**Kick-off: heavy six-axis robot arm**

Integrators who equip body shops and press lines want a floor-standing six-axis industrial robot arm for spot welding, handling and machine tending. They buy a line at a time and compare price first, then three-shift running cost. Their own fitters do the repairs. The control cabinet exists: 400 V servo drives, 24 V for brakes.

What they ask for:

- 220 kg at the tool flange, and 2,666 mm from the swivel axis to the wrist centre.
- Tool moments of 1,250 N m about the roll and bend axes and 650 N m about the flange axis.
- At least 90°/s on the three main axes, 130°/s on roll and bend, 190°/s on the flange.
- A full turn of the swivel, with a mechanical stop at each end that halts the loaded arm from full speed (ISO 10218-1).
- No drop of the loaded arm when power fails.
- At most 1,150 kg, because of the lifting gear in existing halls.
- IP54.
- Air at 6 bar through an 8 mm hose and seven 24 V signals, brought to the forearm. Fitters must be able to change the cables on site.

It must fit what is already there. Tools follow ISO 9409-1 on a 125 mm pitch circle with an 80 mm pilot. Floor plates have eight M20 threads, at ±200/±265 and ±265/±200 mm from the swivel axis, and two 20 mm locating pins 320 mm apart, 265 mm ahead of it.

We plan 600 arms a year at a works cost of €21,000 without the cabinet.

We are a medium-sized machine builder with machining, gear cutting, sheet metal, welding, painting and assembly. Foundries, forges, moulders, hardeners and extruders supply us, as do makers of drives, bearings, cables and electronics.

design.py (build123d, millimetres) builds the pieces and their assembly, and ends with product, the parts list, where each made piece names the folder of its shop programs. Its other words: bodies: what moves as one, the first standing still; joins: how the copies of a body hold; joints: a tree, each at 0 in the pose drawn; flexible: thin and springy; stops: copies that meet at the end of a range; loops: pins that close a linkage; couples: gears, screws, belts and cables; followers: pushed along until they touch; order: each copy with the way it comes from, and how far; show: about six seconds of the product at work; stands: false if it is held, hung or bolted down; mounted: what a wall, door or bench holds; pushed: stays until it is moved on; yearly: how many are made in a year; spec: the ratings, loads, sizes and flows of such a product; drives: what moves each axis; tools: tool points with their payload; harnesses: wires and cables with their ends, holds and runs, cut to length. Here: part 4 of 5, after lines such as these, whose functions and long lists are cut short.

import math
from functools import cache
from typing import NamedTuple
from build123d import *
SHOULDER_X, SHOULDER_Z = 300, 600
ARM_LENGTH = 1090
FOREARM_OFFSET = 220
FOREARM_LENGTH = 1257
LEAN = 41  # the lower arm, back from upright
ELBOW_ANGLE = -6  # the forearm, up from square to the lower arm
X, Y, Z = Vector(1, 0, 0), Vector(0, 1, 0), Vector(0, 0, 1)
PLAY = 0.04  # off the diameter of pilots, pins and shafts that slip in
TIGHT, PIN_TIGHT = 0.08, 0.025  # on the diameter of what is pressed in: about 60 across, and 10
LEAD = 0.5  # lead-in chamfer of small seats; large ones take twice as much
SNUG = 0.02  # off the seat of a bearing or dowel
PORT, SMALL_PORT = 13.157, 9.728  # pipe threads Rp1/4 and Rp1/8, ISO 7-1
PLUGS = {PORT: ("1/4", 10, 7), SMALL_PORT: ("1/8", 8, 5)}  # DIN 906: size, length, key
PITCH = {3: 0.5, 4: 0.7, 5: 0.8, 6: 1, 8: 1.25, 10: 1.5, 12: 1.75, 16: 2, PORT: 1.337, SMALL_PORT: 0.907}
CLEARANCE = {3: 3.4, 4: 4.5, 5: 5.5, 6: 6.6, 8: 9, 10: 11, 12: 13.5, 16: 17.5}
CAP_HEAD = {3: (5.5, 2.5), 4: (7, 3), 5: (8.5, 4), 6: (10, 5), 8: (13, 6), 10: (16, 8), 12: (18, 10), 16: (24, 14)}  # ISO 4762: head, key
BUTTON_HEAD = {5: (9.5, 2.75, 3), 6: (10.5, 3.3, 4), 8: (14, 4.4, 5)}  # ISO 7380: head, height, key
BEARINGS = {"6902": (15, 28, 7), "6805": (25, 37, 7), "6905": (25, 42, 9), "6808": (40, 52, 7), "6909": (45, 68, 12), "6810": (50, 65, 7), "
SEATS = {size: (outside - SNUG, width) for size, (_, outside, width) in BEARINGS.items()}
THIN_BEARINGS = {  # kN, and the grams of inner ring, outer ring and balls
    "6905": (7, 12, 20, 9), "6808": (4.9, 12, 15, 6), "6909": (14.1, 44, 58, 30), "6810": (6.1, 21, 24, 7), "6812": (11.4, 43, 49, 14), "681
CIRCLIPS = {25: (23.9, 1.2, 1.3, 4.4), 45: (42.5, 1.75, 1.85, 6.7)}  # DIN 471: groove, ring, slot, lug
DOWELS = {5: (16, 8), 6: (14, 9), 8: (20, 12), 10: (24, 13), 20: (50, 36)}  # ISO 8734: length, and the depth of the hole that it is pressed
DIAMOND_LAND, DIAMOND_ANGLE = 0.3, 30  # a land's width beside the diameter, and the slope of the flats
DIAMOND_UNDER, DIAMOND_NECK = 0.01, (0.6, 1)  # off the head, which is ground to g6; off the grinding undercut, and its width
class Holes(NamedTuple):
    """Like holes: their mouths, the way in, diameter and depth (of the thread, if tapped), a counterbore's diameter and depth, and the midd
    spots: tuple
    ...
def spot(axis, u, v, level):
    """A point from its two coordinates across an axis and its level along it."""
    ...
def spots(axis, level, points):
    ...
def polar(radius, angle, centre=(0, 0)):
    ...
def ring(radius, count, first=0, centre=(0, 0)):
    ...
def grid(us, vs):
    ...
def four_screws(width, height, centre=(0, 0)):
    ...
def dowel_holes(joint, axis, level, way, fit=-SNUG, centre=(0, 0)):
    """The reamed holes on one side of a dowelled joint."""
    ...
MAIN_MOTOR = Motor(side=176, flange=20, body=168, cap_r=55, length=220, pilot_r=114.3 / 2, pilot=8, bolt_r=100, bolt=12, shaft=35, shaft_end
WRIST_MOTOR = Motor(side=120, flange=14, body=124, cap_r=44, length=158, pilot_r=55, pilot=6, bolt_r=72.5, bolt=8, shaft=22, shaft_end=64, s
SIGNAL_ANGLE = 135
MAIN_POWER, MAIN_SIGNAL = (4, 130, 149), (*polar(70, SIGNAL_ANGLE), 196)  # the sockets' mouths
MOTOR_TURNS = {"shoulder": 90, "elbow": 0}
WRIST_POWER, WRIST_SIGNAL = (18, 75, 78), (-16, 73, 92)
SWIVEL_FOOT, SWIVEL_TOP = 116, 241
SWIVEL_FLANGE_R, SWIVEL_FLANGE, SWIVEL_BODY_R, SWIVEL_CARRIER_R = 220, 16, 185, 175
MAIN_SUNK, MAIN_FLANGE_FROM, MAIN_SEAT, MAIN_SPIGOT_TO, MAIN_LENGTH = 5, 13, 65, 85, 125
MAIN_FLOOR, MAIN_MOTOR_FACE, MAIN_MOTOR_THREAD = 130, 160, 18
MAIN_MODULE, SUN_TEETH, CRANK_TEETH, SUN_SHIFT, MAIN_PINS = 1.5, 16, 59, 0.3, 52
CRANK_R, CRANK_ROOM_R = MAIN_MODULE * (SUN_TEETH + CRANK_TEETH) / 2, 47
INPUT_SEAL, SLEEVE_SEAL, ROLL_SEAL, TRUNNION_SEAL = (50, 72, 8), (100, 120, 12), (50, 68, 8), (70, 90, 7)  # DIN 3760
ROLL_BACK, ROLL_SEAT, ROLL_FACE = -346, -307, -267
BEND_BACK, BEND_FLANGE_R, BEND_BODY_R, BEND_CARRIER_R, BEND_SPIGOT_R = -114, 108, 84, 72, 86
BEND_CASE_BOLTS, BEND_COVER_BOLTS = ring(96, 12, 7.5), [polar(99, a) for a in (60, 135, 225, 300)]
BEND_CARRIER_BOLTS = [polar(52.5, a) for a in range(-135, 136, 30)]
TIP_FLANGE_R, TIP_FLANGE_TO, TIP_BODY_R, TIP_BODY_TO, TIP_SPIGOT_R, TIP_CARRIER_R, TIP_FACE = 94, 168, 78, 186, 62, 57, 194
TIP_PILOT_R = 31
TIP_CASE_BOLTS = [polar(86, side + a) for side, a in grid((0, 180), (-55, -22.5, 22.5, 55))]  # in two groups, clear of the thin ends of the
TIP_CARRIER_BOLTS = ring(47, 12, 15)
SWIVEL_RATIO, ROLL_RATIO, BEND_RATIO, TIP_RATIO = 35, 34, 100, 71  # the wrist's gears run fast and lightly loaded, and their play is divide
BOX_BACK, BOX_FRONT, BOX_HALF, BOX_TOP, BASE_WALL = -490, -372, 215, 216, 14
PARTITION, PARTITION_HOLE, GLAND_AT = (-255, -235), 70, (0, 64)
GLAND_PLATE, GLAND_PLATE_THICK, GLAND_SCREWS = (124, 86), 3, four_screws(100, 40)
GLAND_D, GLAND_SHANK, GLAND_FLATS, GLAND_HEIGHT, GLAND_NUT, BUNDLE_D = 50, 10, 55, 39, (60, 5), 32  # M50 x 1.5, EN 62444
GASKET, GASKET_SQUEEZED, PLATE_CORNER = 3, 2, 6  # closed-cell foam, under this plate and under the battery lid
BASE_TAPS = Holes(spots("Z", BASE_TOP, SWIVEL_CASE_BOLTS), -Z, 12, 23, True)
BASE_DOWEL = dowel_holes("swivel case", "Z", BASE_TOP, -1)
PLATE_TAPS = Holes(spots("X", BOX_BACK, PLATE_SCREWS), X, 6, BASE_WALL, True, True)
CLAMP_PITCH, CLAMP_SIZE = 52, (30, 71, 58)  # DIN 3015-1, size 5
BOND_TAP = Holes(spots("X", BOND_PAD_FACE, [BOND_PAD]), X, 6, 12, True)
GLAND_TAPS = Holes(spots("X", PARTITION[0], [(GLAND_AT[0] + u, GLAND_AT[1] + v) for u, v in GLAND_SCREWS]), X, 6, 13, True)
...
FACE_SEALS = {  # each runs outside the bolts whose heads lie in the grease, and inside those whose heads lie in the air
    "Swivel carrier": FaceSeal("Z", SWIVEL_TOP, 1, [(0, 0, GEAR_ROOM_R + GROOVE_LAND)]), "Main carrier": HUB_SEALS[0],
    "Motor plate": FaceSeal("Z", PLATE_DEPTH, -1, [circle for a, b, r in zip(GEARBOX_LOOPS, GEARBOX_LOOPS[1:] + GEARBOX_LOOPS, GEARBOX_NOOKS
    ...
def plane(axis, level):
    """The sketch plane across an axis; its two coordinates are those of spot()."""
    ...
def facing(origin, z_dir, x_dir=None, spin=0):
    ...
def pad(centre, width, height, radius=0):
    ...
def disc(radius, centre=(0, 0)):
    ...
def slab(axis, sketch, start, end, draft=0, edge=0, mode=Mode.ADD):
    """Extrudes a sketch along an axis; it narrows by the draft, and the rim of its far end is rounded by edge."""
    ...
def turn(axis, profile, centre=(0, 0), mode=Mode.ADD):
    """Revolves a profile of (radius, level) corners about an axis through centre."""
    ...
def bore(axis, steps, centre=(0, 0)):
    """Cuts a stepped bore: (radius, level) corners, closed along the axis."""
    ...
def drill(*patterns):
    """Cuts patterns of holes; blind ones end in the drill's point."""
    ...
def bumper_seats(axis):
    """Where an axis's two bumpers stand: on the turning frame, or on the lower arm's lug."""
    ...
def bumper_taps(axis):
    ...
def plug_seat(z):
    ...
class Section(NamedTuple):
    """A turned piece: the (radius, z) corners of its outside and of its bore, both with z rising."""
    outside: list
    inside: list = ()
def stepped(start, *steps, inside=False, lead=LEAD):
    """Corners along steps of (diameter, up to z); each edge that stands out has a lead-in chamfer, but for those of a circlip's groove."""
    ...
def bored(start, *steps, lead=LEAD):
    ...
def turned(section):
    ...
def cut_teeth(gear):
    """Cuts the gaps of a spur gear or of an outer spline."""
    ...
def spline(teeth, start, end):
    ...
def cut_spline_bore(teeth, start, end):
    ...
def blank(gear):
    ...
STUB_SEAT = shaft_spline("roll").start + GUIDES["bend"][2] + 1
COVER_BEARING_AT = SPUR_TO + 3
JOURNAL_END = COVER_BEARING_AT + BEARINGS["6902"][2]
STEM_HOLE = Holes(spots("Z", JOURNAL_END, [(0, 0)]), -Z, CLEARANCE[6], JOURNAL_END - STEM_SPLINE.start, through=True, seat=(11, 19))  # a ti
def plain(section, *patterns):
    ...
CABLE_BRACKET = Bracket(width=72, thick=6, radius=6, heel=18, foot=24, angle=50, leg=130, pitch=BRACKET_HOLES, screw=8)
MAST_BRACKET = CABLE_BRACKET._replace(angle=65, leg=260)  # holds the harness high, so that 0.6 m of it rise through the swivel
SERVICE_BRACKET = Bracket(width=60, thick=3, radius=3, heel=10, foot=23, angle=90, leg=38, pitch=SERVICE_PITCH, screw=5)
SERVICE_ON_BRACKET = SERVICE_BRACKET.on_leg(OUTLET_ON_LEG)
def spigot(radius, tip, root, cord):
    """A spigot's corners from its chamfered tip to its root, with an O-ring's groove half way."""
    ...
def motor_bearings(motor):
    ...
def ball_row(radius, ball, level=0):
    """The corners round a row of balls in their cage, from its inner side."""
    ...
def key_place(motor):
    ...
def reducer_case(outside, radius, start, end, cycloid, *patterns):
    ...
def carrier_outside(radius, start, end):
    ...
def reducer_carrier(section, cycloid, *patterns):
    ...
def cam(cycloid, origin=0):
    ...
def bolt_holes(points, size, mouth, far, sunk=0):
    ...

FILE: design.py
def make_roll_input():
    teeth = SHAFTS["roll"][0]
    with BuildPart() as sleeve:
        turned(Section(stepped(ROLL_BACK, (60 - PLAY, ROLL_FACE - 14))))
        cam(ROLL_CYCLOID)
        cut_spline_bore(teeth, ROLL_BACK, ROLL_FACE)
    return sleeve.part


# The bend reducer's z runs along the bend axis, from the wrist centre out to the cover.
def make_bend_case():
    outside = [*spigot(BEND_BODY_R, WRIST_HALF + CHEEK_GAP + 1, -NEAR_CHEEK, 3), (BEND_FLANGE_R - 3, -NEAR_CHEEK), (BEND_FLANGE_R, 3 - NEAR_CHEEK), (BEND_FLANGE_R, -BEND_BACK), (BEND_SPIGOT_R, -BEND_BACK), (BEND_SPIGOT_R, 4 - BEND_BACK)]
    bolts = bolt_holes(BEND_CASE_BOLTS, 8, -BEND_BACK, -NEAR_CHEEK, SUNK["bend case"]), bolt_holes(BEND_COVER_BOLTS, 5, -BEND_BACK, -NEAR_CHEEK)
    return reducer_case(outside, BEND_CARRIER_R, WRIST_HALF, 4 - BEND_BACK, BEND_CYCLOID, *bolts, dowel_holes("bend case", "Z", -NEAR_CHEEK, 1, SNUG))


def make_bend_carrier():
    end, pilot = 4 - BEND_BACK, HEAD_PILOT_R - PLAY / 2
    outside = [(pilot, WRIST_HALF - 6), (pilot, WRIST_HALF), *carrier_outside(BEND_CARRIER_R, WRIST_HALF, end)]
    bolts = bolt_holes(BEND_CARRIER_BOLTS, 10, end, WRIST_HALF, SUNK["wrist carrier"])
    inside = bored(WRIST_HALF - 6, (SEATS[LARGE_MITRE.bearing][0], LARGE_MITRE.seat_end()), (LARGE_MITRE_HOLE, LARGE_MITRE.end + 1), (48, end - 2), (20, end))
    return reducer_carrier(Section(outside, inside), BEND_CYCLOID, bolts, dowel_holes("bend carrier", "Z", WRIST_HALF, 1, SNUG))


def splined_input(mitre, tap, d, end, cycloid, apex):
    splined = spline(mitre.spline, tap.spots[0].Z, mitre.end)
    with BuildPart() as shaft:
        turned(Section(stepped(splined.start, blank(splined), (d - PLAY, end - apex))))
        cam(cycloid, apex)
        cut_teeth(splined)
        drill(tap)
    return shaft.part


def make_bend_input():
    return splined_input(LARGE_MITRE, BEND_INPUT_TAP, 48, 1 - BEND_BACK, BEND_CYCLOID, 0)


def make_tip_case():
    outside = [*spigot(TIP_SPIGOT_R, YOKE_FACE - 5, YOKE_FACE, 1.5), (TIP_FLANGE_R, YOKE_FACE), (TIP_FLANGE_R, TIP_FLANGE_TO - 2), (TIP_FLANGE_R - 1, TIP_FLANGE_TO),
               (TIP_BODY_R, TIP_FLANGE_TO), (TIP_BODY_R, TIP_BODY_TO - 2), (TIP_BODY_R - 2, TIP_BODY_TO), (68, TIP_BODY_TO), (68, TIP_FACE - 1)]
    return reducer_case(outside, TIP_CARRIER_R, YOKE_FACE - 4, TIP_FACE, TIP_CYCLOID, bolt_holes(TIP_CASE_BOLTS, 8, TIP_FLANGE_TO, YOKE_FACE, SUNK["tip case"]), dowel_holes("tip case", "Z", YOKE_FACE, 1, SNUG))


def make_tip_carrier():
    start, pilot = YOKE_FACE - 4, TIP_PILOT_R - PLAY / 2
    outside = [*carrier_outside(TIP_CARRIER_R, start, TIP_FACE), (pilot, TIP_FACE), (pilot, TIP_FACE + 4)]
    steps = bored(start, (SEATS[SMALL_MITRE.bearing][0], TIP_APEX + SMALL_MITRE.shoulder + SEATS[SMALL_MITRE.bearing][1]), (MITRE_HOLE, TIP_APEX + SMALL_MITRE.end + 1), (28, TIP_FACE))
    inside = [*steps[:-2], (14, TIP_FACE - 1), (0, TIP_FACE - 1), (0, TIP_FACE + 4)]
    dowel = dowel_holes("tip carrier", "Z", TIP_FACE, -1, SNUG)._replace(through=True)
    return reducer_carrier(Section(outside, inside), TIP_CYCLOID, bolt_holes(TIP_CARRIER_BOLTS, 8, start, TIP_FACE, SUNK["tip carrier"]), dowel)


def make_tip_input():
    return splined_input(SMALL_MITRE, TIP_INPUT_TAP, 28, TIP_FACE - 2, TIP_CYCLOID, TIP_APEX)


def spring_eye():
    r, face = (EYE_BEARING[1] - SNUG) / 2, EYE_WIDTH / 2
    seat = [(PIN_D / 2 + 2, EYE_RIB / 2), (r, EYE_RIB / 2), (r, face - LEAD), (r + LEAD, face)]
    slab("Y", disc(EYE_R), -face, face)
    bore("Y", [(radius, -y) for radius, y in reversed(seat)] + seat)
    drill(EYE_NIPPLE)


def make_spring_rod():
    neck = BELLOWS_NECK - BELLOWS_WALL + CUFF_STRETCH
    with BuildPart() as rod:
        turn("Z", [(0, 28), (neck, 28), (neck, FOLDS_FROM), (ROD_R, FOLDS_FROM + 6), (ROD_R, PISTON_AT), (ROD_R + 5, PISTON_AT), (ROD_R + 5, PISTON_AT + 15),
                   (ROD_R - ROD_WALL, PISTON_AT + 15), (ROD_R - ROD_WALL, EYE_R + 10), (0, EYE_R + 10)])
        spring_eye()
    return rod.part


def make_spring_tube():
    guide = ANCHOR_R + PIN_R + SPRING_SPARE - PISTON_AT
    with BuildPart() as tube:
        turn("Z", [(0, 28), (30, 28), (30, TUBE_FROM - 12), (TUBE_R, TUBE_FROM), (TUBE_R, TUBE_FROM + 26), (TUBE_R - 1.5, TUBE_FROM + 28), (TUBE_R, TUBE_FROM + 30), (TUBE_R, TUBE_TO, 3), (ROD_R + 0.04, TUBE_TO), (ROD_R + 0.04, guide), (TUBE_R - 6, guide), (TUBE_R - 6, GAS_FROM), (0, GAS_FROM)])
        spring_eye()
        drill(GAS_PORT)
        drill(Holes((Vector(GAS_PORT.depth + 1 - TUBE_R, 0, GAS_FROM),), -Z, 4, 10))
    return tube.part


# ================================================================ standard parts
def hex_socket(across, top, depth):
    with BuildSketch(Plane.XY.offset(top)) as socket:
        RegularPolygon(across / 2, 6, major_radius=False)
    extrude(socket.sketch, amount=-depth, mode=Mode.SUBTRACT)


@cache
def make_screw(standard, d, length):
    shank = [(0, -length), (d / 2 - 0.5, -length), (d / 2, 0.5 - length), (d / 2, 0)]
    with BuildPart() as screw:
        if standard == "ISO4762":
            (head, key), height = CAP_HEAD[d], d
            turn("Z", [*shank, (head / 2, 0), (head / 2, 0.9 * d), (0.44 * head, d), (0, d)])
        else:
            head, height, key = BUTTON_HEAD[d]
            turn("Z", [*shank, (head / 2, 0), (head / 2, 0.2 * height), (0.4 * head, 0.7 * height), (0.25 * head, height), (0, height)])
        hex_socket(key, height, 0.55 * height)
    return screw.part


def make_ring(inside, outside, width):
    with BuildPart() as part:
        with BuildSketch():
            Circle(outside / 2)
            Circle(inside / 2, mode=Mode.SUBTRACT)
        extrude(amount=width)
    return part.part


def bearing_race(size, gap=0.0):
    inside, outside, width = BEARINGS[size]
    r, deep = inside / 2 + 0.16 * (outside - inside) + gap, 0.07 * (outside - inside)
    return [(r, 0.25 * width + gap), (r - deep, 0.35 * width + gap), (r - deep, 0.65 * width - gap), (r, 0.75 * width - gap)]


@cache
def make_inner_ring(size):
    inside, _, width = BEARINGS[size]
    race = bearing_race(size)
    return plain(Section([(race[0][0], 0), *race, (race[0][0], width)], bored(0, (inside, width), lead=0.3)))


@cache
def make_outer_ring(size):
    inside, outside, width = BEARINGS[size]
    race = bearing_race(size, 0.02)
    lip, land = race[0][0], outside / 2 - 0.16 * (outside - inside)
    return plain(Section(stepped(0, (outside, width), lead=0.3), [(land, 0), (lip, 0.6), *race, (lip, width - 0.6), (land, width)]))


def make_balls(size, gap=0.0):
    inside, outside, width = BEARINGS[size]
    with BuildPart() as balls:
        turn("Z", ball_row((inside + outside) / 4, (outside - inside) / 4 + gap, width / 2))
    return balls.part


def make_slim_ring(size, outer):
    """A ring of a thin section bearing."""
    inside, outside, width = BEARINGS[size]
    wall = 0.35 * (outside - inside)
    with BuildPart() as race:
        turned(Section(stepped(0, (outside if outer else inside + wall, width), lead=0.3), bored(0, (outside - wall if outer else inside, width), lead=0.3)))
        add(make_balls(size, PLAY / 2), mode=Mode.SUBTRACT)
    return race.part


def make_circlip(d):
    groove, thick, _, lug = CIRCLIPS[d]
    with BuildPart() as clip:
        with BuildSketch():
            with Locations((0, 0.15 * lug)):
                Circle(groove / 2 + 0.55 * lug)
            with Locations((-lug / 2 - 1, -groove / 2 - lug / 2 + 0.5), (lug / 2 + 1, -groove / 2 - lug / 2 + 0.5)):
                Circle(lug / 2)
                Circle(0.85, mode=Mode.SUBTRACT)
            Circle(groove / 2, mode=Mode.SUBTRACT)
            Rectangle(2.4, d, align=(Align.CENTER, Align.MAX), mode=Mode.SUBTRACT)
        extrude(amount=thick)
    return clip.part


def make_shaft_seal(d, outside, width):
    r, room = d / 2, (outside - d) / 2
    case = [(0.93, 0), (1, 0.1), (1, 0.9), (0.93, 1), (0.72, 1), (0.72, 0.28)]
    lip = [(0.3, 0.28), (0.25, 0.42), (0.36, 0.66), (0.3, 0.95), (0.23, 0.95), (0, 0.72), (0.2, 0.28), (0.22, 0)]
    with BuildPart() as seal:
        turn("Z", [(r + a * room, b * width) for a, b in case] + [(r + a * width, b * width) for a, b in lip])
    return seal.part


def make_dowel(d):
    return plain(Section(stepped(0, (d, DOWELS[d][0]))))


def make_diamond_pin(d):
    """Its shank is round; its head bears on two lands, at +y and -y."""
    (length, depth), land = DOWELS[d], DIAMOND_LAND * d / 2
    slope = math.tan(math.radians(DIAMOND_ANGLE))
    waist = land + slope * math.sqrt(d ** 2 / 4 - land ** 2)
    with BuildPart() as pin:
        turned(Section(stepped(0, (d, depth - 1), (d - DIAMOND_NECK[0], depth - 1 + DIAMOND_NECK[1]), (d - DIAMOND_UNDER, length), lead=0.4)))
        with BuildSketch(Plane.XY.offset(depth - 1)):
            Circle(d)
            Polygon((waist, 0), (0, waist / slope), (-waist, 0), (0, -waist / slope), align=None, mode=Mode.SUBTRACT)
        extrude(amount=length, mode=Mode.SUBTRACT)
    return pin.part


def make_guide(shaft):
    inside, outside, length = GUIDES[shaft]
    return plain(Section(stepped(0, (outside + GUIDE_TIGHT, length), lead=0.4), bored(0, (inside, length), lead=0.4)))


def make_grease_plug(port):
    _, length, key = PLUGS[port]
    with BuildPart() as plug:
        turned(Section(stepped(-length, (port, 0))))
        hex_socket(key, 0, length / 2)
    return plug.part


def make_bellows_vent():
    r = VENT_HOLE / 2
    return plain(Section([(r + 2, -1.5), (r + 2, 0), (r, 0), (r, BELLOWS_WALL), (r + 0.6, BELLOWS_WALL), (r - 0.3, BELLOWS_WALL + 2)], [(r - 1, -1.5), (r - 1, BELLOWS_WALL + 2)]))


def make_charging_valve():
    with BuildPart() as valve:
        turned(Section(stepped(-VALVE_LENGTH, (PORT, 0))))
        hex_socket(8, 0, 5)
        turn("Z", [(1, -5), (3, -5), (3, -11), (1, -11)], mode=Mode.SUBTRACT)
    return valve.part


def make_drain_pipe():
    with BuildPart() as pipe:
        turned(Section(stepped(-10, (PORT, 2))))
        hexagon(17, 1, DRAIN_LENGTH)
        Hole(4)
        drill(DRAIN_MOUTH)
    return pipe.part


def make_grease_nipple():
    head = [(0, 0), (3, 0), (2.45, 1.4), (2.45, 2.8), (3.25, 3.8), (3.25, 4.9), (1.6, 7.5), (1, 7.5), (1, 7), (0, 7)]  # DIN 71412 A
    with BuildPart() as nipple:
        turn("Z", [(0, -NIPPLE_THREAD), (2.4, -NIPPLE_THREAD), (3, 0.6 - NIPPLE_THREAD), (3, 0), (0, 0)])
        with BuildSketch():
            RegularPolygon(NIPPLE_FLATS / 2, 6, major_radius=False, rotation=30)
        extrude(amount=NIPPLE_BODY)
        turn("Z", [(r, NIPPLE_BODY + z) for r, z in head])
        with Locations((0, 0, NIPPLE_BODY + 6.6)):
            Sphere(0.9)
        bore("Z", [(1.25, -NIPPLE_THREAD), (1.25, NIPPLE_BODY)])
    return nipple.part


def make_access_plug():
    r = ACCESS_D / 2
    ribs = [corner for z in (-12, -8, -4) for corner in ((r - 1, z), (r + 0.1, z + 2), (r + 0.1, z + 3), (r - 1, z + 3))]
    return plain(Section([*ribs[:-1], (r + 0.1, 0)], [(0, -12), (0, -10), (r - 3, -10), (r - 3, 0)]))


def make_core_plug():
    r = (CORE_PLUG_D + TIGHT) / 2  # as it sits; free, its sprung rim is about 0.2 over size
    with BuildPart() as plug:
        turn("Z", [(r - 1.5, 0), (r, 0), (r, 8, 1.5), (0, 8), (0, 6.5), (r - 1.5, 6.5)])
    return plug.part


def make_bumper(axis):
    *size, height = BUMPERS[axis]
    with BuildPart() as bumper:
        slab("Z", pad((0, 0), *size, 4), 0, height, edge=3)
        drill(Holes(spots("Z", height, ring(BUMPER_PITCH / 2, 2)), -Z, CLEARANCE[6], height, through=True, seat=(11, height - BUMPER_PLATE)))
    return bumper.part


def make_clamp(d):
    length, width, height = CLAMP_SIZE
    with BuildPart() as clamp:
        slab("Z", pad((0, 0), length, width, 5), 0, height, edge=2)
        bore("X", [(d / 2 + 2, -length / 2), (d / 2, 3 - length / 2), (d / 2, length / 2 - 3), (d / 2 + 2, length / 2)], (0, height / 2))
        drill(CLAMP_HOLES)
    return clamp.part


def make_socket(kind):
    """A heavy-duty bulkhead housing with its insert; z = 0 lies on the plate, and the hood goes on from +z."""
    pitch = SOCKETS[kind][1]
    with BuildPart() as socket:
        slab("Z", pad((0, 0), 45, pitch + 11, 5), 0, 4)
        slab("Z", pad((0, 0), 43, pitch - 10, 5), 4, 29)
        slab("Z", pad((0, 0), 35, pitch - 19, 3), 29, 12, mode=Mode.SUBTRACT)
        slab("Z", pad((0, 0), 34, pitch - 20, 3), 0, -SOCKET_DEPTH)
        for y in (-30, 30):
            slab("X", disc(4, (y, 16)), -27, 27)
        drill(Holes(spots("Z", 0, four_screws(SOCKET_ACROSS, pitch)), Z, CLEARANCE[4], 4, through=True))
    return socket.part


def make_earth_bar():
    width, length, height = EARTH_BAR
    ways = [EARTH_PITCH * (k - (EARTH_WAYS - 1) / 2) for k in range(EARTH_WAYS)]
    with BuildPart() as bar:
        slab("Z", pad((0, 0), width, length), 0, height)
        drill(Holes(spots("Z", height, grid([0], ways)), -Z, 5, height - 3), Holes(spots("X", width / 2, grid(ways, [height / 2])), -X, 2.5, 2),
              Holes(spots("Z", 0, ring(EARTH_BAR_SCREWS / 2, 2, 90)), Z, CLEARANCE[6], height, through=True))
    return bar.part


def hexagon(across, start, end):
    with BuildSketch(Plane.XY.offset(start)) as flats:
        RegularPolygon(across / 2, 6, major_radius=False)
    extrude(flats.sketch, amount=end - start)


def make_bulkhead(passage):
    """A fitting with an M16 x 1.5 shank toward -z: a push-in air union, or with no passage an M12 feed-through."""
    with BuildPart() as fitting:
        turned(Section(stepped(-BULKHEAD_SHANK, (16, 0), (15, 14))))
        hexagon(19, 0, 5)
        bore("Z", [(4, 14), (4, -BULKHEAD_SHANK if passage else 5)])
    return fitting.part


def make_gland():
    """Its shank points to -z; the cap closes the seal on the bundle."""
    with BuildPart() as gland:
        turned(Section(stepped(-GLAND_SHANK, (GLAND_D, GLAND_HEIGHT), lead=1)))
        hexagon(GLAND_FLATS, 0, 6)
        hexagon(GLAND_FLATS, 14, GLAND_HEIGHT - 7)
        bore("Z", [(BUNDLE_D / 2 + 5, -GLAND_SHANK), (BUNDLE_D / 2 + 5, 14), (BUNDLE_D / 2, 19), (BUNDLE_D / 2, GLAND_HEIGHT - 2), (BUNDLE_D / 2 + 2, GLAND_HEIGHT)])
    return gland.part


def make_gland_nut():
    with BuildPart() as nut:
        hexagon(GLAND_NUT[0], 0, GLAND_NUT[1])
        Hole(GLAND_D / 2)
    return nut.part


def make_standoff():
    with BuildPart() as standoff:
        hexagon(5.5, 0, STANDOFF)
        slab("Z", disc(1.5), 0, -6)
        bore("Z", [(1.5, STANDOFF), (1.5, STANDOFF - 8)])
    return standoff.part


def make_lock_nut():
    with BuildPart() as nut:
        hexagon(10, 0, 5.2)
        slab("Z", disc(4.7), 5.2, 7, edge=0.8)
        Hole(3)
    return nut.part


def make_bulkhead_nut():
    with BuildPart() as nut:
        hexagon(19, 0, 2.8)
        Hole(8)
    return nut.part


# ================================================================ frames of the links and joints
ALONG_X, AGAINST_X, ALONG_Y, AGAINST_Y, FLIP = facing((0, 0, 0), X, Y), facing((0, 0, 0), -X, -Y), Rot(-90, 0, 0), Rot(90, 0, 0), Rot(180, 0, 0)
FLOOR = Location()
ARM = Pos(SHOULDER_X, 0, SHOULDER_Z) * Rot(0, -LEAN, 0)
ELBOW = ARM * Pos(0, 0, ARM_LENGTH) * Rot(0, -ELBOW_ANGLE, 0)
TUBE = ELBOW * Pos(0, 0, FOREARM_OFFSET)
WRIST = TUBE * Pos(FOREARM_LENGTH, 0, 0)
AHEAD, ABOVE = ELBOW.x_axis.direction, ELBOW.z_axis.direction
SPRING_WAY = (spot("Y", *SPRING_TOP, 0) - spot("Y", *ANCHOR, 0)).normalized()
SPRING_FOOT = facing(spot("Y", *ANCHOR, SPRING_Y), SPRING_WAY, Y.cross(SPRING_WAY))
SPRING_HEAD = SPRING_FOOT * Pos(0, 0, SPRING_LENGTH) * Rot(0, 180, 0)
PLATE = Pos(BOX_BACK, 0, 0) * AGAINST_X
CASES = {"shoulder": Pos(SHOULDER_X, SHOULDER_FACE, SHOULDER_Z) * ALONG_Y, "elbow": ELBOW * Pos(0, ELBOW_FACE, 0) * ALONG_Y}
CARRIERS = {name: ARM * Pos(0, face, z) * ALONG_Y for name, (z, face, _) in HUBS.items()}
MOTORS = {"swivel": Pos(*SWIVEL_MOTOR_AT, SWIVEL_MOTOR_FACE) * Rot(0, 0, SWIVEL_MOTOR_ANGLE + 180),
          **{name: case * Pos(0, 0, MAIN_MOTOR_FACE) * Rot(0, 0, MOTOR_TURNS[name]) for name, case in CASES.items()},
          **{name: ELBOW * facing(spot("X", *at, MOTOR_PLATE_FROM), -X, side) for name, at, side in zip(SHAFTS, WRIST_MOTORS_AT, (Y, Z, Z))}}
BRACKETS = {"turning frame": facing((*POST_AT, POST_TOP), Z, Y), "lower arm": ARM * facing(spot("Y", *ARM_PAD_AT, ARM_PAD_FACE), Y, -X), "forearm": ELBOW * facing(spot("Y", *ELBOW_PAD_AT, ELBOW_MOTOR_FACE), Y, -X)}
GLAND = Pos(spot("X", *GLAND_AT, PARTITION[0] - GASKET_SQUEEZED)) * ALONG_X
CLAMPS = {"frame": BRACKETS["turning frame"] * MAST_BRACKET.clamp_seat(),
          "hub": ARM * Pos(spot("Y", *ARM_CLAMP_AT, ARM_INNER_LOW)) * ALONG_Y, "arm": BRACKETS["lower arm"] * CABLE_BRACKET.clamp_seat(), "elbow": BRACKETS["forearm"] * CABLE_BRACKET.clamp_seat()}
DOG_AXIS = Pos(0, 0, (DOG_FLOOR + DOG_ROOF) / 2)
CRUSH_TUBES = [[DOG_AXIS * Rot(0, 0, side * CRUSH_ANGLE) * facing((r, -side * CRUSH_TUBE[2] / 2, 0), side * Y, X) for r in CRUSH_RADII] for side in (-1, 1)]
SERVICE = ELBOW * facing((SERVICE_AT, GEARBOX_SIDE, FOREARM_OFFSET), Y, -X)
OUTLETS = [SERVICE * SERVICE_ON_BRACKET * Pos(0, y) for y in (-SERVICE_PITCH / 2, SERVICE_PITCH / 2)]
AIR_INLET = PLATE * Pos(*AIR_AT, PLATE_THICK)


def up(level, spin=0):
    return Pos(0, 0, level) * Rot(0, 0, spin)


def on_cam(cycloid, spin=0):
    """The middle of a cycloidal stage, moved over by its eccentric."""
    return Pos(*polar(cycloid.throw, cycloid.phase + spin), (cycloid.start + cycloid.end) / 2)


DISCS = {"swivel disc": on_cam(SWIVEL_CYCLOID), "roll disc": WRIST * ALONG_X * on_cam(ROLL_CYCLOID), "bend disc": WRIST * AGAINST_Y * on_cam(BEND_CYCLOID), "flange disc": WRIST * ALONG_X * on_cam(TIP_CYCLOID),
         **{f"{axis} disc {k + 1}": CARRIERS[axis] * on_cam(MAIN_CYCLOID, CRANK_SPINS[axis] + 180 * k) * Rot(180 * k, 0, 0) * up((MAIN_CYCLOID.start - MAIN_CYCLOID.end) / 4 - 0.5)
            for axis in HUBS for k in (0, 1)}}


def listed(vector):
    return [round(c, 5) for c in vector]


def point(frame, *at):
    return listed((frame * Pos(*at)).position)


def heading(frame, way=Z):
    return listed((frame * Pos(way)).position - frame.position)


# ================================================================ fitting: each step notes where its copies stand and which body carries them
PLACES, BODIES, JOINS = {}, {}, []


def copy(piece, body, place):
    PLACES.setdefault(piece, []).append(place)
    BODIES.setdefault(body, []).append(last(piece))
    return last(piece)


def last(piece):
    return f"{piece}-{len(PLACES[piece])}"


def step(names, place, travel):
    """What is put comes in along the z of its place, from below if the travel is negative, or along a list of moves."""
    if isinstance(travel, list):
        return {"put": names, "path": [listed(move) for move in travel]}
    return {"put": names, "from": heading(place, Z if travel > 0 else -Z), "travel": abs(travel)} if travel else {"put": names}

def fit(piece, body, places, travel=0, **joins):
    places = places if isinstance(places, list) else [places]
    names = [copy(piece, body, place) for place in places]
    JOINS.extend([name, last(other), kind] for name in names for kind, other in joins.items())
    return step(names, places[0], travel)


def unit(*parts):
    return {"put": [copy(*part) for part in parts]}


def reducer(axis, place, case, carrier, shaft, shaft_place, travel):
    """A reducer with one disc, on the bodies that carry its case, its carrier and its input, and its O-ring."""
    name, own = f"{axis.title()} reducer", f"{axis} disc"
    return [unit((f"{name} case", case, place), (f"{name} carrier", carrier, place), (f"{name} input", shaft, shaft_place), (f"{name} disc", own, DISCS[own])), o_ring(name, case, place, travel)]


def bench(name, steps, place, travel, **more):
    """A group that is built aside and then put in."""
    return [{"group": name, "steps": steps}, step(["@" + name], place, travel) | more]


def screws(length, body, frame, taps, grip, kind="Screw"):
    """Screws into tapped holes, through what is as thick as the grip."""
    return fit(f"{kind} M{taps.d}x{length}", body, [frame * facing(at - taps.along * grip, -taps.along) for at in taps.spots], length + 2)


def plugs(body, frame, ports, piece="Grease plug"):
    sunk = ports.seat[1] if ports.seat else 0
    return fit(piece, body, [frame * facing(at + ports.along * sunk, -ports.along) for at in ports.spots], 20)


def dowels(body, frame, holes, into):
    """Dowels, pressed in to a millimetre off the floor. Beside a pilot they are diamond pins, which a punch guided by that pilot sets with their relief toward it."""
    d, clocks = round(holes.d), holes.pilot is not None
    length, depth = DOWELS[d]
    places = [frame * facing(at + holes.along * (depth - 1), -holes.along, at - holes.pilot if clocks else None) for at in holes.spots]
    return fit(f"{'Diamond pin' if clocks else 'Dowel'} {d}x{length}", body, places, depth + 4, press=into)


def round_and_diamond(holes):
    """Of two pins far apart, the round one is the pilot of the other."""
    first, second = holes.spots
    return holes._replace(spots=(first,)), holes._replace(spots=(second,), pilot=first)


def bearing(size, place, travel, inner, outer, into):
    """A ball bearing between two bodies, pressed into its seat."""
    names = [copy(f"Inner ring {size}", inner, place), copy(f"Outer ring {size}", outer, place)]
    if size in THIN_BEARINGS:
        names.append(copy(f"Balls {size}", "flange shaft by bend" if into == "Bearing cartridge" else inner, place))
    JOINS.append([names[1], last(into), "press"])
    return step(names, place, travel)


def o_ring(kind, body, place, travel):
    return fit(f"{kind} O-ring", body, place * up(O_RINGS[kind][2]), travel)


def face_ring(kind, body, frame, seal=None):
    """An O-ring, laid into its groove with a smear of grease."""
    seal = seal or FACE_SEALS[kind]
    return fit(f"{kind} O-ring", body, frame * plane(seal.axis, seal.level + seal.way * GROOVE_DEPTH / 2).location * Pos(*seal.centre), [heading(frame, spot(seal.axis, 0, 0, -20 * seal.way))])


def servo(size, axis, body, rotor, *behind):
    """A motor with its O-ring, what goes on the shaft behind the key, and the key."""
    motor, place = (MAIN_MOTOR if size == "Main" else WRIST_MOTOR), MOTORS[axis]
    cages = {"bend": ["bend rotor by roll"] * 2, "flange": ["flange rotor by roll", "flange rotor by bend"]}.get(axis, [f"{axis} rotor"] * 2)
    balls = [(f"{size} motor balls", cage, place * up(level)) for cage, level in zip(cages, motor_bearings(motor))]
    return [unit((f"{size} motor", body, place), (f"{size} rotor", f"{axis} rotor", rotor), (f"{size} brake", body, place), (f"{size} encoder", body, place), *balls),
            o_ring(f"{size} motor", body, place, -20), *behind, fit(f"{size} key", f"{axis} rotor", rotor * key_place(motor), 12)]


def gasket(piece, place, travel):
    """A foam gasket under the plate whose underside lies at the place."""
    return fit(piece, "base", place * up(-(GASKET + GASKET_SQUEEZED) / 2), travel)


def clamp(body, place, screw=65):
    return [fit("Large cable clamp", body, place, 10), fit(f"Screw M6x{screw}", body, [place * Pos(at) for at in CLAMP_HOLES.spots], screw + 2)]


def bracket(piece, body, frame, taps):
    return [fit(piece, body, BRACKETS[body], 20), screws(16, body, frame, taps, CABLE_BRACKET.thick)]


def bumpers(piece, axis, body, frame):
    return [entry for seat, taps in zip(bumper_seats(axis), bumper_taps(axis))
            for entry in (fit(piece, body, frame * seat, 10), screws(16, body, frame, taps, BUMPER_PLATE) | {"travel": BUMPERS[axis][2] + 12})]


def bulkhead(piece, body, place, wall):
    return [fit(piece, body, place, 20), fit("Bulkhead nut", body, place * up(-wall) * FLIP, 16)]


def fit_swivel():
    frame, pinion = "turning frame", Pos(*SWIVEL_MOTOR_AT) * Rot(0, 0, meshed(0, CENTRE_TEETH, SWIVEL_MOTOR_ANGLE, SWIVEL_PINION_TEETH))
    foot, drain = PINION_FLOOR - BEARINGS["6805"][2], facing(DRAIN_PORT.spots[0], -DRAIN_WAY)
    return [
        fit("Base", "base", FLOOR), dowels("base", FLOOR, BASE_DOWEL, "Base"),
        *bench("swivel reducer", reducer("swivel", FLOOR, "base", frame, "centre gear", FLOOR, -90), FLOOR, 120),
        screws(35, "base", FLOOR, BASE_TAPS, SWIVEL_FLANGE),
        fit("Drain pipe", "base", drain, 60), plugs("base", drain, DRAIN_MOUTH),
        *bench("swivel stop", [fit("Stop block", "base", FLOOR), dowels("base", FLOOR, STOP_BLOCK_DOWELS, "Stop block")], FLOOR, 100),
        screws(55, "base", FLOOR, STOP_BLOCK_TAPS, STOP_BLOCK_HOLES.depth - STOP_BOLTS_SUNK) | {"travel": 102},
        fit("Centre gear", "centre gear", FLOOR, 30),
        screws(30, "centre gear", FLOOR, SWIVEL_INPUT_TAPS, CENTRE_GEAR_HOLES.depth),
        *bench("frame", [fit("Turning frame", frame, FLOOR), face_ring("Swivel carrier", frame, FLOOR), fit("Sleeve seal", frame, up(SLEEVE_SEAL_TOP) * FLIP, 100, press="Turning frame"),
                         *[dowels(frame, FLOOR, hole, "Turning frame") for hole in (SWIVEL_DOWEL, SHOULDER_DOWEL)],
                         *bench("dog", [fit("Stop dog", "stop dog", FLOOR), *[fit("Crush tube", "stop dog", pair, 10, weld="Stop dog") for pair in CRUSH_TUBES]], FLOOR, -40),
                         fit("Dog rail", frame, up(DISC_FROM), -30), screws(12, frame, FLOOR, RAIL_TAPS, RAIL_THICK, "Button screw")], FLOOR, 120),
        fit("Access plug", frame, Pos(*ACCESS_AT, DISC_TO), 60, press="Turning frame"),
        screws(130, frame, FLOOR, SWIVEL_TAPS, SWIVEL_TOP - SWIVEL_FOOT - SUNK["swivel carrier"]),
        fit("Core plug", frame, [Pos(spot("Y", *at, PEDESTAL_FACE - INNER_PLUG_DEPTH)) * ALONG_Y for at in PEDESTAL_CORE_HOLES], 30, press="Turning frame"),
        *bench("sleeve", [fit("Cable sleeve", frame, FLOOR), o_ring("Cable sleeve", frame, FLOOR, 190)], FLOOR, -340),
        screws(16, frame, FLOOR, SWIVEL_CARRIER_TAPS, CABLE_SLEEVE_FLANGE[1]),
        bearing("6805", pinion * up(foot), 120, "swivel rotor", frame, into="Turning frame"),
        *bench("swivel motor", [*servo("Main", "swivel", frame, pinion * up(SWIVEL_MOTOR_FACE)), fit("Swivel pinion", "swivel rotor", pinion, -55), fit("Screw M8x55", "swivel rotor", pinion * up(foot + 10) * FLIP, 70)], FLOOR, 120),
        screws(40, frame, FLOOR, SWIVEL_MOTOR_TAPS, MAIN_MOTOR.flange),
        plugs(frame, FLOOR, SWIVEL_PORTS) | {"travel": 320},
        *bumpers("Bumper", "shoulder", frame, FLOOR)]


def main_reducer(axis, body, travel):
    cranks = [("Main reducer crank", f"{axis} crank {k + 1}", CARRIERS[axis] * Pos(*at) * up(0, CRANK_SPINS[axis])) for k, at in enumerate(ring(CRANK_R, 3))]
    discs = [("Main reducer disc", name, place) for name, place in DISCS.items() if name.startswith(axis)]
    return bench(f"{axis} reducer", [unit(("Main reducer case", body, CASES[axis]), ("Main reducer carrier", "lower arm", CARRIERS[axis]), *cranks, *discs), o_ring("Main reducer", body, CASES[axis], 60)], CASES[axis], travel)


def main_drive(axis, body, casting, frame, taps, ports):
    rotor, place = f"{axis} rotor", CARRIERS[axis] * up(0, meshed(CRANK_SPINS[axis], CRANK_TEETH, 180, SUN_TEETH))
    return [fit("Input seal", body, CASES[axis] * up(SLEEVE_TO) * FLIP, -30, press=casting), plugs(body, frame, ports),
            *bench(f"{axis} motor", [*servo("Main", axis, body, place * up(MAIN_MOTOR_FACE)), fit("Input gear", rotor, place, -55), fit("Screw M8x110", rotor, place * up(SUN_FROM) * FLIP, 112)], place, 170),
            screws(35, body, frame, taps, MAIN_MOTOR.flange)]


def hub(k, spin, way_out):
    arm, (z, face, _) = "lower arm", list(HUBS.values())[k]
    return [fit("Screw M16x55", arm, [ARM * facing(at + Y * HUB_HOLES[k].seat[1], -Y) for at in HUB_HOLES[k].spots], 60), plugs(arm, ARM, HUB_PORT_TAPS[k]),
            fit("Hub cover", arm, ARM * Pos(0, face - HUB_COVER, z) * AGAINST_Y * up(0, spin), way_out), screws(10, arm, ARM, HUB_COVER_TAPS[k], HUB_COVER_THICK, "Button screw")]


def fit_arm():
    frame, grip = "turning frame", MAIN_SEAT - MAIN_FLANGE_FROM - SUNK["main case"]
    return [
        *main_reducer("shoulder", frame, -260), screws(60, frame, FLOOR, SHOULDER_TAPS, grip),
        *bench("arm", [fit("Lower arm", "lower arm", ARM), *[face_ring("Main carrier", "lower arm", ARM, seal) for seal in HUB_SEALS], *[dowels("lower arm", ARM, hole, "Lower arm") for hole in HUB_DOWELS]], AGAINST_Y, 300),
        *hub(0, 180, [-Y * 21, spot("Y", *polar(-13, SPRING_ANGLE + LEAN), 0), -Y * 200]),
        fit("Core plug", "lower arm", [ARM * Pos(x, plug_seat(z), z) * AGAINST_Y for x, z in CORE_HOLES], 30, press="Lower arm"),
        fit("Core plug", "lower arm", [ARM * Pos(x, face - INNER_PLUG_DEPTH, z) * ALONG_Y for (x, z), face in zip(CORE_HOLES, INNER_BOSSES)], 30, press="Lower arm"),
        *bumpers("Elbow bumper", "elbow", "lower arm", ARM),
        *main_drive("shoulder", frame, "Turning frame", FLOOR, SHOULDER_MOTOR_TAPS, SHOULDER_PORTS),
        *bench("elbow", [fit("Elbow frame", "forearm", ELBOW), dowels("forearm", ELBOW, ELBOW_DOWEL, "Elbow frame"), *main_reducer("elbow", "forearm", -120), screws(60, "forearm", ELBOW, ELBOW_TAPS, grip)], ALONG_Y, 150),
        *hub(1, 0, 100),
        *main_drive("elbow", "forearm", "Elbow frame", ELBOW, ELBOW_MOTOR_TAPS, ELBOW_PORTS)]


def fit_spring():
    """The spring is pinned in empty and charged in place through its valve, which also lets it down before a pin is drawn."""
    frame, ear = "turning frame", Pos(spot("Y", *ANCHOR, EAR_FACE))
    ends = ("rod", SPRING_FOOT), ("tube", SPRING_HEAD)
    sides = [(f"spring {part}", f"Gas spring {part}", end * side) for part, end in ends for side in (ALONG_Y, AGAINST_Y)]
    return [
        fit("Thrust collar", "lower arm", ARM * Pos(spot("Y", *ARM_PIN, SPRING_Y + THRUST_GAP / 2)) * ALONG_Y, [-Y * 15, X * 130]),
        *bench("gas spring", [unit(("Gas spring rod", "spring rod", SPRING_FOOT), ("Gas spring tube", "spring tube", SPRING_HEAD)),
                              *[fit("Eye bearing", body, side * up(EYE_RIB / 2), 40, press=eye) for body, eye, side in sides],
                              *[fit("Eye seal", body, side * up(-EYE_WIDTH / 2), -10, press=eye) for body, eye, side in sides],
                              plugs("spring tube", SPRING_HEAD, GAS_PORT, "Charging valve"),
                              fit("Bellows", "spring rod", SPRING_FOOT, -350, press="Gas spring rod"),
                              fit("Bellows vent", "spring rod", SPRING_FOOT * Pos(*VENT_AT, FOLDS_FROM), -8, snap="Bellows"),
                              fit("Bellows band", "spring rod", SPRING_FOOT * up(BELLOWS_FROM + 1), clamp="Bellows") | {"in_place": "wound"},
                              fit("Cuff band", "spring rod", SPRING_FOOT * up(FOLDS_TO + 4), clamp="Bellows") | {"in_place": "wound"},
                              *[fit("Thrust washer", body, side * up(EYE_WIDTH / 2 + EYE_FLOAT / 4), 10) for body, _, side in sides]], FLOOR, [X * 110 + Z * 40, -Y * 200],
               turn={"at": point(SPRING_FOOT), "axis": listed(Y), "angle": 12}),
        fit("Top pin", "lower arm", ARM * Pos(spot("Y", *ARM_PIN, LUG_FACE - PIN_HEAD_GAP)) * ALONG_Y, -150),
        fit("Screw M12x120", "lower arm", ARM * Pos(spot("Y", *ARM_PIN, ARM_INNER_LOW - PIN_SCREW_HOLE.seat[1])) * ALONG_Y, 145),
        *bench("anchor pin", [fit("Anchor pin", frame, ear * ALONG_Y), fit("Keeper plate", frame, ear * AGAINST_Y, [-Z * KEEPER_SLIDE, Y * 145])], AGAINST_Y, 135),
        screws(20, frame, FLOOR, KEEPER_HOLES, KEEPER_THICK),
        *[plugs(f"spring {part}", end, EYE_NIPPLE, "Grease nipple") for part, end in ends]]


def wrist_drive(axis, pinion, teeth, wheel, angle):
    rotor, at = f"{axis} rotor", WRIST_MOTORS_AT[WRIST_MOTOR_ANGLES.index(angle)]
    place = ELBOW * Pos(spot("X", *at, MOTOR_PLATE_FROM)) * ALONG_X * up(0, meshed(0, wheel, angle, teeth))
    end, length = (ROLL_PINION_TO, 35) if axis == "roll" else (PINION_TO, 16)
    turned_round = axis == "bend"
    return bench(f"{axis} motor", [
        *servo("Wrist", axis, "forearm", place * FLIP, fit("Pinion spacer", rotor, place * up(WRIST_MOTOR.pilot + 1), 60)),
        fit(pinion, rotor, place * up(PINION_FROM + PINION_TO) * FLIP, -40) if turned_round else fit(pinion, rotor, place, 40),
        fit("End washer", rotor, place * up(end), 10), fit(f"Screw M6x{length}", rotor, place * up(end + END_WASHER[1]), length + 2)], place, -100)


def fit_forearm():
    fore, line, plate = "forearm", TUBE * ALONG_X, ELBOW * ALONG_X * up(MOTOR_PLATE_FROM)
    back_out = lambda level: [-AHEAD * (level - GEARBOX_FROM + 2), ABOVE * 260]
    steps = [
        bearing("6812", line * up(NOSE_SEAT - BEARINGS["6812"][2]), 30, "roll shaft", fore, into="Elbow frame"),
        *bench("tube", [fit("Forearm tube", fore, TUBE), face_ring("Forearm", fore, TUBE), *[dowels(fore, TUBE, hole, "Forearm tube") for hole in (FOREARM_DOWEL, COLLAR_DOWEL)]], line, 40),
        screws(45, fore, TUBE, FOREARM_TAPS, FOREARM_HOLES.depth - FOREARM_HOLES.seat[1]),
        bearing("6812", line * up(GEARBOX_FLOOR), -100, "roll shaft", fore, into="Elbow frame"),
        fit("Roll wheel", "roll shaft", line, [-AHEAD * 100, ABOVE * 10, *back_out(SHAFT_FROM["roll"] - 100)]),
        bearing("6808", line * up(BEND_TAIL_AT), -90, "bend shaft", "roll shaft", into="Roll wheel"),
        bearing("6810", line * up(ROLL_WHEEL_AT), -60, "bend shaft", "roll shaft", into="Roll wheel"),
        fit("Bend wheel", "bend shaft", line, back_out(SHAFT_FROM["bend"])),
        bearing("6805", line * up(BEND_WHEEL_AT), -40, "flange shaft", "bend shaft", into="Bend wheel"),
        fit("Flange wheel", "flange shaft", line, back_out(SHAFT_FROM["flange"])),
        *[dowels(fore, ELBOW, hole, "Elbow frame") for hole in round_and_diamond(GEARBOX_DOWELS)],
        *bench("motor plate", [fit("Motor plate", fore, plate), face_ring("Motor plate", fore, plate),
                               bearing("6805", line * up(GEARBOX_FROM - BEARINGS["6805"][2]), 15, "flange shaft", fore, into="Motor plate")], line, [-AHEAD * 10, (ABOVE + Y) * 260]),
        screws(35, fore, ELBOW, MOTOR_PLATE_TAPS, PLATE_DEPTH - MOTOR_PLATE_HOLES.seat[1]),
        *wrist_drive("roll", "Roll pinion", ROLL_PINION_TEETH, ROLL_WHEEL_TEETH, WRIST_MOTOR_ANGLES[0]),
        *wrist_drive("bend", "Wrist pinion", WRIST_PINION_TEETH, WRIST_WHEEL_TEETH, WRIST_MOTOR_ANGLES[1]),
        *wrist_drive("flange", "Wrist pinion", WRIST_PINION_TEETH, WRIST_WHEEL_TEETH, WRIST_MOTOR_ANGLES[2]),
        screws(25, fore, plate, WRIST_MOTOR_TAPS, WRIST_MOTOR.flange),
        plugs(fore, ELBOW, GEARBOX_PORTS), plugs(fore, TUBE, COLLAR_PORT),
        fit("Box lid", fore, ELBOW * ALONG_X * up(ELBOW_BOX[1]), 8), screws(10, fore, ELBOW, LID_TAPS, LID_THICK, "Button screw")]
    for axis in SHAFTS:
        body, tube, stub_end = f"{axis} shaft", f"{axis.title()} shaft", f"{axis.title()} stub"
        start, nose = SHAFT_FROM[axis] + STUB_COLLARS[axis], line * up(SHAFT_TO[axis]) * FLIP
        middle = (SHAFT_FROM[axis] + SHAFT_TO[axis]) / 2
        shaft = [fit(tube, body, line * up(start)), fit(stub_end, body, line * up(SHAFT_FROM[axis]), -20, weld=tube)]
        if axis == "bend":
            shaft += [fit("Bend shaft sleeve", body, line * up(middle), 20, weld=tube), fit(tube, body, line * up(middle + GUIDE_SLEEVE / 2), 20, weld="Bend shaft sleeve")]
        shaft.append(fit(stub_end, body, nose, -20, weld=tube))
        if axis == "roll":
            shaft.append(fit("Bend shaft guide", body, nose * up(STUB_SEAT) * FLIP, 30, press=stub_end))
        if axis == "bend":
            shaft.append(fit("Flange shaft guide", body, line * up(middle - GUIDES["flange"][2] / 2), SHAFT_TO[axis] - middle + 50, press="Bend shaft sleeve"))
        steps += bench(body, shaft, line, SHAFT_TO[axis])
    return steps + [fit("Roll seal", fore, line * up(SEAL_WALL[1] - 1 - ROLL_SEAL[2]), 330, press="Forearm tube")]


def mitre_on_bearings(size, body, housing, place, seat, travel=0):
    """A mitre gear with its shim, its bearings, their spacer and a circlip."""
    mitre, washer, spacers = {"Small": (SMALL_MITRE, "Small shim", []), "Flange": (FLANGE_MITRE, "Small shim", ["Long spacer"]), "Bend": (BEND_MITRE, "Large shim", ["Large spacer"])}[size]
    journal, _, width = BEARINGS[mitre.bearing]
    rear = mitre.seat_end() - width
    return [fit(f"{size} mitre gear", body, place, travel), fit(washer, body, place * up(mitre.shoulder - SHIM), 90),
            *[bearing(mitre.bearing, place * up(mitre.shoulder + k * width), 90, body, housing, into=seat) for k in range(mitre.rows - 1)],
            *[fit(spacer, body, place * up(rear - mitre.spacer), 75) for spacer in spacers], bearing(mitre.bearing, place * up(rear), 50, body, housing, into=seat),
            fit(f"Circlip {journal}", body, place * up(mitre.seat_end()), 30, snap=f"{size} mitre gear")]


def stem(body, place, way_out):
    """A stem spur gear in the spline of its mitre gear, and the bolt that ties the two."""
    return [fit("Stem spur gear", body, place, 65), fit("Screw M6x65", body, place * up(JOURNAL_END - STEM_HOLE.seat[1]), 90),
            fit("Washer 6x17", body, place * up(SMALL_MITRE.front) * FLIP, way_out), fit("Lock nut", body, place * up(SMALL_MITRE.front - WIDE_WASHER[2]) * FLIP, way_out)]

def fit_wrist():
    body, yoke, line, back, near, far = "wrist body", "yoke", WRIST * ALONG_X, WRIST * AGAINST_X, WRIST * AGAINST_Y, WRIST * ALONG_Y
    first, idler, second = far * up(0, CROSS_SPIN), far * Pos(IDLER_X, 0), far * Pos(TIP_APEX, 0) * up(0, SECOND_SPIN)
    bend, tip = near * up(0, BEND_SPIN), line * up(TIP_APEX, TIP_SPIN)
    return bench("wrist", [
        fit("Wrist body", body, WRIST), face_ring("Roll carrier", body, WRIST), face_ring("Bend carrier", body, WRIST), dowels(body, WRIST, ROLL_DOWEL, "Wrist body"),
        *mitre_on_bearings("Small", "cross gear", body, first, "Wrist body", -125),
        bearing("6814", far * up(TRUNNION_FROM), 25, yoke, body, into="Wrist body"), fit("Trunnion seal", body, far * up(WRIST_HALF) * FLIP, -15, press="Wrist body"),
        *bench("cartridge", [
            fit("Bearing cartridge", body, line),
            *bench("bend mitre", mitre_on_bearings("Bend", "bend shaft", body, back, "Bearing cartridge"), line, 90),
            *bench("flange mitre", mitre_on_bearings("Flange", "flange shaft", "bend shaft", back, "Bend mitre gear"), line, 65)], back, 260),
        screws(16, body, WRIST, CARTRIDGE_TAPS, CARTRIDGE_HOLES.depth),
        *bench("roll reducer", reducer("roll", line, "forearm", body, "roll shaft", line, -30), back, 30),
        screws(80, body, WRIST, ROLL_TAPS, ROLL_FACE - ROLL_BACK - SUNK["wrist carrier"]),
        *bench("yoke", [fit("Wrist yoke", yoke, WRIST), *mitre_on_bearings("Small", "second spur", yoke, second, "Wrist yoke", [-Y * 28, AHEAD * 70])], line, 180),
        *bench("trunnion", [fit("Trunnion", yoke, far, press="Wrist yoke"), o_ring("Trunnion", yoke, far, -30)], far, 55),
        screws(12, yoke, WRIST, TRUNNION_TAPS, TRUNNION_FLANGE[1]) | {"travel": 20},
        *stem("cross gear", first, [-Y * 125]), *stem("second spur", second, [-Y * 15, AHEAD * 70]),
        dowels(body, WRIST, BEND_DOWEL, "Wrist body"), dowels(yoke, WRIST, CHEEK_DOWEL, "Wrist yoke"), dowels(yoke, WRIST, TIP_DOWEL, "Wrist yoke"),
        *bench("bend reducer", [
            *reducer("bend", near, yoke, body, "bend input", bend, -30),
            bearing(LARGE_MITRE.bearing, bend * up(LARGE_MITRE.shoulder), -20, "bend input", body, into="Bend reducer carrier"),
            fit("Large mitre gear", "bend input", bend, -45), fit("End washer", "bend input", bend * up(LARGE_SPLINE_FROM) * FLIP, 40),
            fit("Screw M6x16", "bend input", bend * up(LARGE_SPLINE_FROM - END_WASHER[1]) * FLIP, 50)], near, 70),
        screws(30, yoke, WRIST, CHEEK_TAPS, NEAR_CHEEK - BEND_BACK - SUNK["bend case"]),
        screws(60, body, WRIST, BEND_TAPS, 4 - BEND_BACK - WRIST_HALF - SUNK["wrist carrier"]),
        o_ring("Wrist cover", yoke, near * up(-BEND_BACK), 10), fit("Wrist cover", yoke, near * up(-BEND_BACK), 20),
        screws(60, yoke, near * up(-BEND_BACK), COVER_TAPS, -BEND_BACK - WRIST_HALF - CHEEK_GAP),
        fit("Idler pin", yoke, idler, 30, press="Wrist yoke"),
        *bench("idler", [fit("Idler gear", "idler", idler * up(0, IDLER_SPIN)), *[bearing("6805", idler * up(SPUR_FROM + k * BEARINGS["6805"][2]), 20, yoke, "idler", into="Idler gear") for k in (0, 1)]], far, 30),
        fit("Circlip 25", yoke, idler * up(SPUR_TO), 12, snap="Idler pin"),
        dowels(yoke, WRIST, YOKE_DOWELS, "Wrist yoke"),
        *bench("gear cover", [fit("Gear cover", yoke, WRIST), face_ring("Gear cover", yoke, WRIST),
                              *[bearing("6902", place * up(COVER_BEARING_AT), -12, spur, yoke, into="Gear cover") for place, spur in ((first, "cross gear"), (second, "second spur"))]], far, 20),
        screws(20, yoke, WRIST, GEAR_COVER_TAPS, GEAR_COVER_THICK, "Button screw"),
        *bench("flange reducer", [
            *reducer("flange", line, yoke, "tool flange", "flange input", tip, -20),
            *bench("tool flange", [fit("Tool flange", "tool flange", line * up(TIP_FACE)), face_ring("Flange carrier", "tool flange", line * up(TIP_FACE)),
                                   dowels("tool flange", line * up(TIP_FACE), FLANGE_DOWEL, "Tool flange")], line, 15),
            screws(50, "tool flange", line * up(TIP_FACE), FLANGE_TAPS, TIP_FACE - YOKE_FACE + 4 - SUNK["tip carrier"]),
            bearing(SMALL_MITRE.bearing, tip * up(SMALL_MITRE.shoulder), -30, "flange input", "tool flange", into="Flange reducer carrier"),
            fit("Small mitre gear", "flange input", tip, -40), fit("Washer 6x17", "flange input", tip * up(SMALL_MITRE.front) * FLIP, 10),
            fit("Screw M6x16", "flange input", tip * up(SMALL_MITRE.front - WIDE_WASHER[2]) * FLIP, 20)], line, 30),
        screws(25, yoke, WRIST, TIP_TAPS, TIP_FLANGE_TO - YOKE_FACE - SUNK["tip case"]),
        plugs(body, WRIST, WRIST_PORT), plugs(body, WRIST, HEAD_PORT), plugs(yoke, near * up(-BEND_BACK), COVER_PORT, "Small grease plug"),
        plugs(yoke, WRIST, YOKE_PORT), plugs("tool flange", line * up(TIP_FACE), FLANGE_PORT, "Flange plug"), plugs(yoke, WRIST, GEAR_COVER_PORTS)], line, 330) + [
        fit("Screw M8x90", "forearm", TUBE * facing(at, -X), [-AHEAD * 92, Y * at.Y + ABOVE * at.Z]) for at in COLLAR_HOLES.spots]


def fit_electrics():
    corners, lid = [PLATE * Pos(*at) for at in four_screws(*BOARD_SCREWS, BOARD_AT)], PLATE * Pos(*HATCH_AT, PLATE_THICK + GASKET_SQUEEZED)
    return [
        fit("Lock washer", "base", Pos(BOND_TAP.spots[0]) * AGAINST_X, 10), screws(10, "base", FLOOR, BOND_TAP, LOCK_WASHER[2]),
        *bench("gland", [fit("Gland plate", "base", GLAND * FLIP), fit("Cable gland", "base", GLAND, 15), fit("Gland nut", "base", GLAND * FLIP * up(GLAND_PLATE_THICK), 12),
                         gasket("Gland gasket", GLAND * FLIP, -45)], FLOOR, [-X * 180, Z * 40, -X * 125]),
        screws(16, "base", FLOOR, GLAND_TAPS, GLAND_PLATE_THICK + GASKET_SQUEEZED),
        *bracket("Mast bracket", "turning frame", FLOOR, POST_TAPS), *clamp("turning frame", CLAMPS["frame"]),
        *clamp("lower arm", CLAMPS["hub"], 70), *bracket("Cable bracket", "lower arm", ARM, ARM_PAD_TAPS), *clamp("lower arm", CLAMPS["arm"]),
        *bracket("Cable bracket", "forearm", ELBOW, ELBOW_PAD_TAPS), *clamp("forearm", CLAMPS["elbow"]),
        fit("Service bracket", "forearm", SERVICE, 10), screws(10, "forearm", ELBOW, SERVICE_TAPS, SERVICE_BRACKET.thick, "Button screw"),
        *bulkhead("Air union", "forearm", OUTLETS[0], SERVICE_BRACKET.thick), *bulkhead("Signal feed-through", "forearm", OUTLETS[1], SERVICE_BRACKET.thick),
        face_ring("Connector plate", "base", FLOOR),
        *bench("connector plate", [
            fit("Connector plate", "base", PLATE), *[fit(piece, "base", PLATE * Pos(*SOCKETS[kind][0], PLATE_THICK), 20) for kind, piece in SOCKET_PIECES.items()],
            screws(10, "base", PLATE, SOCKET_TAPS, 4), *bulkhead("Air union", "base", AIR_INLET, PLATE_THICK),
            fit("Standoff", "base", [at * FLIP for at in corners], 10),
            fit("Battery board", "base", BOARD, 20), fit("Screw M3x6", "base", [at * FLIP * up(STANDOFF + BOARD_THICK) for at in corners], 10),
            fit("Earth bar", "base", PLATE * Pos(*EARTH_BAR_AT) * FLIP, 10), screws(20, "base", PLATE, PLATE_EARTH_TAPS, EARTH_BAR[2])], PLATE, 80),
        screws(16, "base", FLOOR, PLATE_TAPS, PLATE_THICK),
        gasket("Lid gasket", lid, 10), fit("Battery lid", "base", lid, 10), screws(10, "base", PLATE, HATCH_TAPS, LID_THICK + GASKET_SQUEEZED, "Button screw")]


BOARD = PLATE * Pos(*BOARD_AT) * Rot(0, 180, 0) * up(STANDOFF)
SOCKET_PIECES = {"power": "Power socket", "signal": "Base socket"}
ORDER = fit_swivel() + fit_arm() + fit_forearm() + fit_wrist() + fit_spring() + fit_electrics()


# ================================================================ what the product's list is made of
WHITE, DARK, STEEL = "#e6e6e3 paint", "#2b2b2d paint", "steel"
IRON, GEAR_STEEL, SHAFT_STEEL, TUBE_STEEL, BAR_STEEL, SHEET = "ductile iron", "case-hardening steel 16MnCr5", "alloy steel 42CrMo4", "structural steel S355", "steel C45", "steel DC01"
MAIN_SERVO = "AC servo motor 400 V 5.9 kW, 37 N m and 13 A at 1500 rpm, 3600 rpm at most, with shaft seal, 24 V holding brake of 70 N m and absolute encoder"
WRIST_SERVO = "AC servo motor 400 V 2.4 kW, 15 N m and 5.5 A at 1500 rpm, 3600 rpm at most, with shaft seal, 24 V holding brake and absolute encoder"
SWIVEL_REDUCER = f"hollow cycloidal reducer 3100 N m, ratio {SWIVEL_RATIO}, with main bearings and output seal"
MAIN_RATIO = 1 + MAIN_PINS * CRANK_TEETH / SUN_TEETH
MAIN_REDUCER = f"two-stage cycloidal reducer 5900 N m at 8 rpm, 4900 at 15, 12250 at peak, ratio {MAIN_RATIO}, with output seal and main bearings for 40 kN and a tilt of 11 kN m, 22 at an emergency stop"
ROLL_REDUCER = f"hollow cycloidal reducer 1500 N m, ratio {ROLL_RATIO}, with main bearings and output seal"
BEND_REDUCER = f"cycloidal reducer 1500 N m, ratio {BEND_RATIO}, with main bearings and output seal"
TIP_REDUCER = f"cycloidal reducer 800 N m, ratio {TIP_RATIO}, with main bearings and output seal"
GAS_SPRING = "nitrogen gas spring, hollow rod 50, stroke 140, 140 bar, 27 to 33 kN"


def made(material, finish, *names):
    return {name: {"folder": name.lower().replace(" ", "_"), "material": material, "finish": finish} for name in names}


def bought(name, grams, finish=STEEL, material="steel", taps=(), threads=()):
    tapped = [{"male": False, "d": h.d, "pitch": PITCH[h.d], "from": listed(at), "to": listed(at + h.along * h.depth)} for h in taps for at in h.spots]
    return {"bought": name, "material": material, "finish": finish, "grams": grams, "threads": tapped + list(threads)}


def thread(male, d, pitch, start, end):
    return [{"male": male, "d": d, "pitch": pitch, "from": [0, 0, start], "to": [0, 0, end]}]


def hinge(name, on, moves, frame, **more):
    return {"name": name, "type": "hinge", "on": on, "moves": moves, "at": point(frame), "axis": heading(frame), **more}


def spins(body, on, frame):
    return hinge(body, on, body, frame)


def shares(bodies, on, frame):
    return [spins(body, carrier, frame) for body, carrier in zip(bodies, [on] + bodies)]


def couple(follows, drive, ratio, *between, **more):
    return {"follows": follows, "drive": drive, "ratio": ratio, "between": list(between), **more}


def drive(joint, size, k, rated, peak, speed, **more):
    return {"joint": joint, "by": [f"{size} motor-{k}", f"{size} rotor-{k}"], "rated": rated, "peak": peak, "speed": speed, "brake": True, **more}


# ================================================================ the harness
def motor_nets(k):
    return [f"U{k}", f"V{k}", "PE", f"BRAKE{k}", f"BRAKE{k}_0V", f"W{k}"]


def encoder_nets(k):
    return ["+5V", "GND", f"SD{k}_P", f"SD{k}_N", f"BAT{k}", f"BAT{k}_0V", "SCREEN"]


def signal_nets():
    return ["+5V", *[f"SD{k}_P" for k in range(1, 7)], "SCREEN", "GND", *[f"SD{k}_N" for k in range(1, 7)]]


def motor_ends(k, axis):
    size, n, place = ("Main", k, MOTORS[axis]) if k < 4 else ("Wrist", k - 3, MOTORS[axis])
    plug, power, signal, outs = ("M23 6", MAIN_POWER, MAIN_SIGNAL, (-X, Vector(polar(1, SIGNAL_ANGLE)))) if k < 4 else ("M17 6", WRIST_POWER, WRIST_SIGNAL, (Z, Z))
    shared = {"keyed": f"numbered sleeve {k}, and the lead's length"}
    return {f"motor{k}": {"on": f"{size} motor-{n}", "by": plug, "at": point(place, *power), "out": heading(place, outs[0]), **shared},
            f"encoder{k}": {"on": f"{size} {'encoder' if k < 4 else 'motor'}-{n}", "by": "M12 8", "at": point(place, *signal), "out": heading(place, outs[1]), **shared}}


def motor_wires(k):
    """The main motors' phases pass the socket's 40 A contacts, the wrist's and the brakes its 16 A contacts; each earth wire ends on the bar."""
    section, amps, module = ("4", 13, "power") if k < 4 else ("1", 5.5, "light power")
    u, v, w = [(f"{module}.{3 * ((k - 1) % 3) + pin}", f"{section} mm2 flex 600 V {colour}", amps) for pin, colour in enumerate(("brown", "black", "grey"), 1)]
    brake = [(f"light power.{7 + 2 * k + pin}", f"0.5 mm2 flex 600 V {colour}", 1) for pin, colour in enumerate(("red", "blue"), 1)]
    cores = [u, v, (f"earth.{k}", f"{section} mm2 flex 600 V green-yellow", 0), *brake, w]
    return [[net, start, f"motor{k}.{pin}", *core] for pin, (net, (start, *core)) in enumerate(zip(motor_nets(k), cores), 1)]
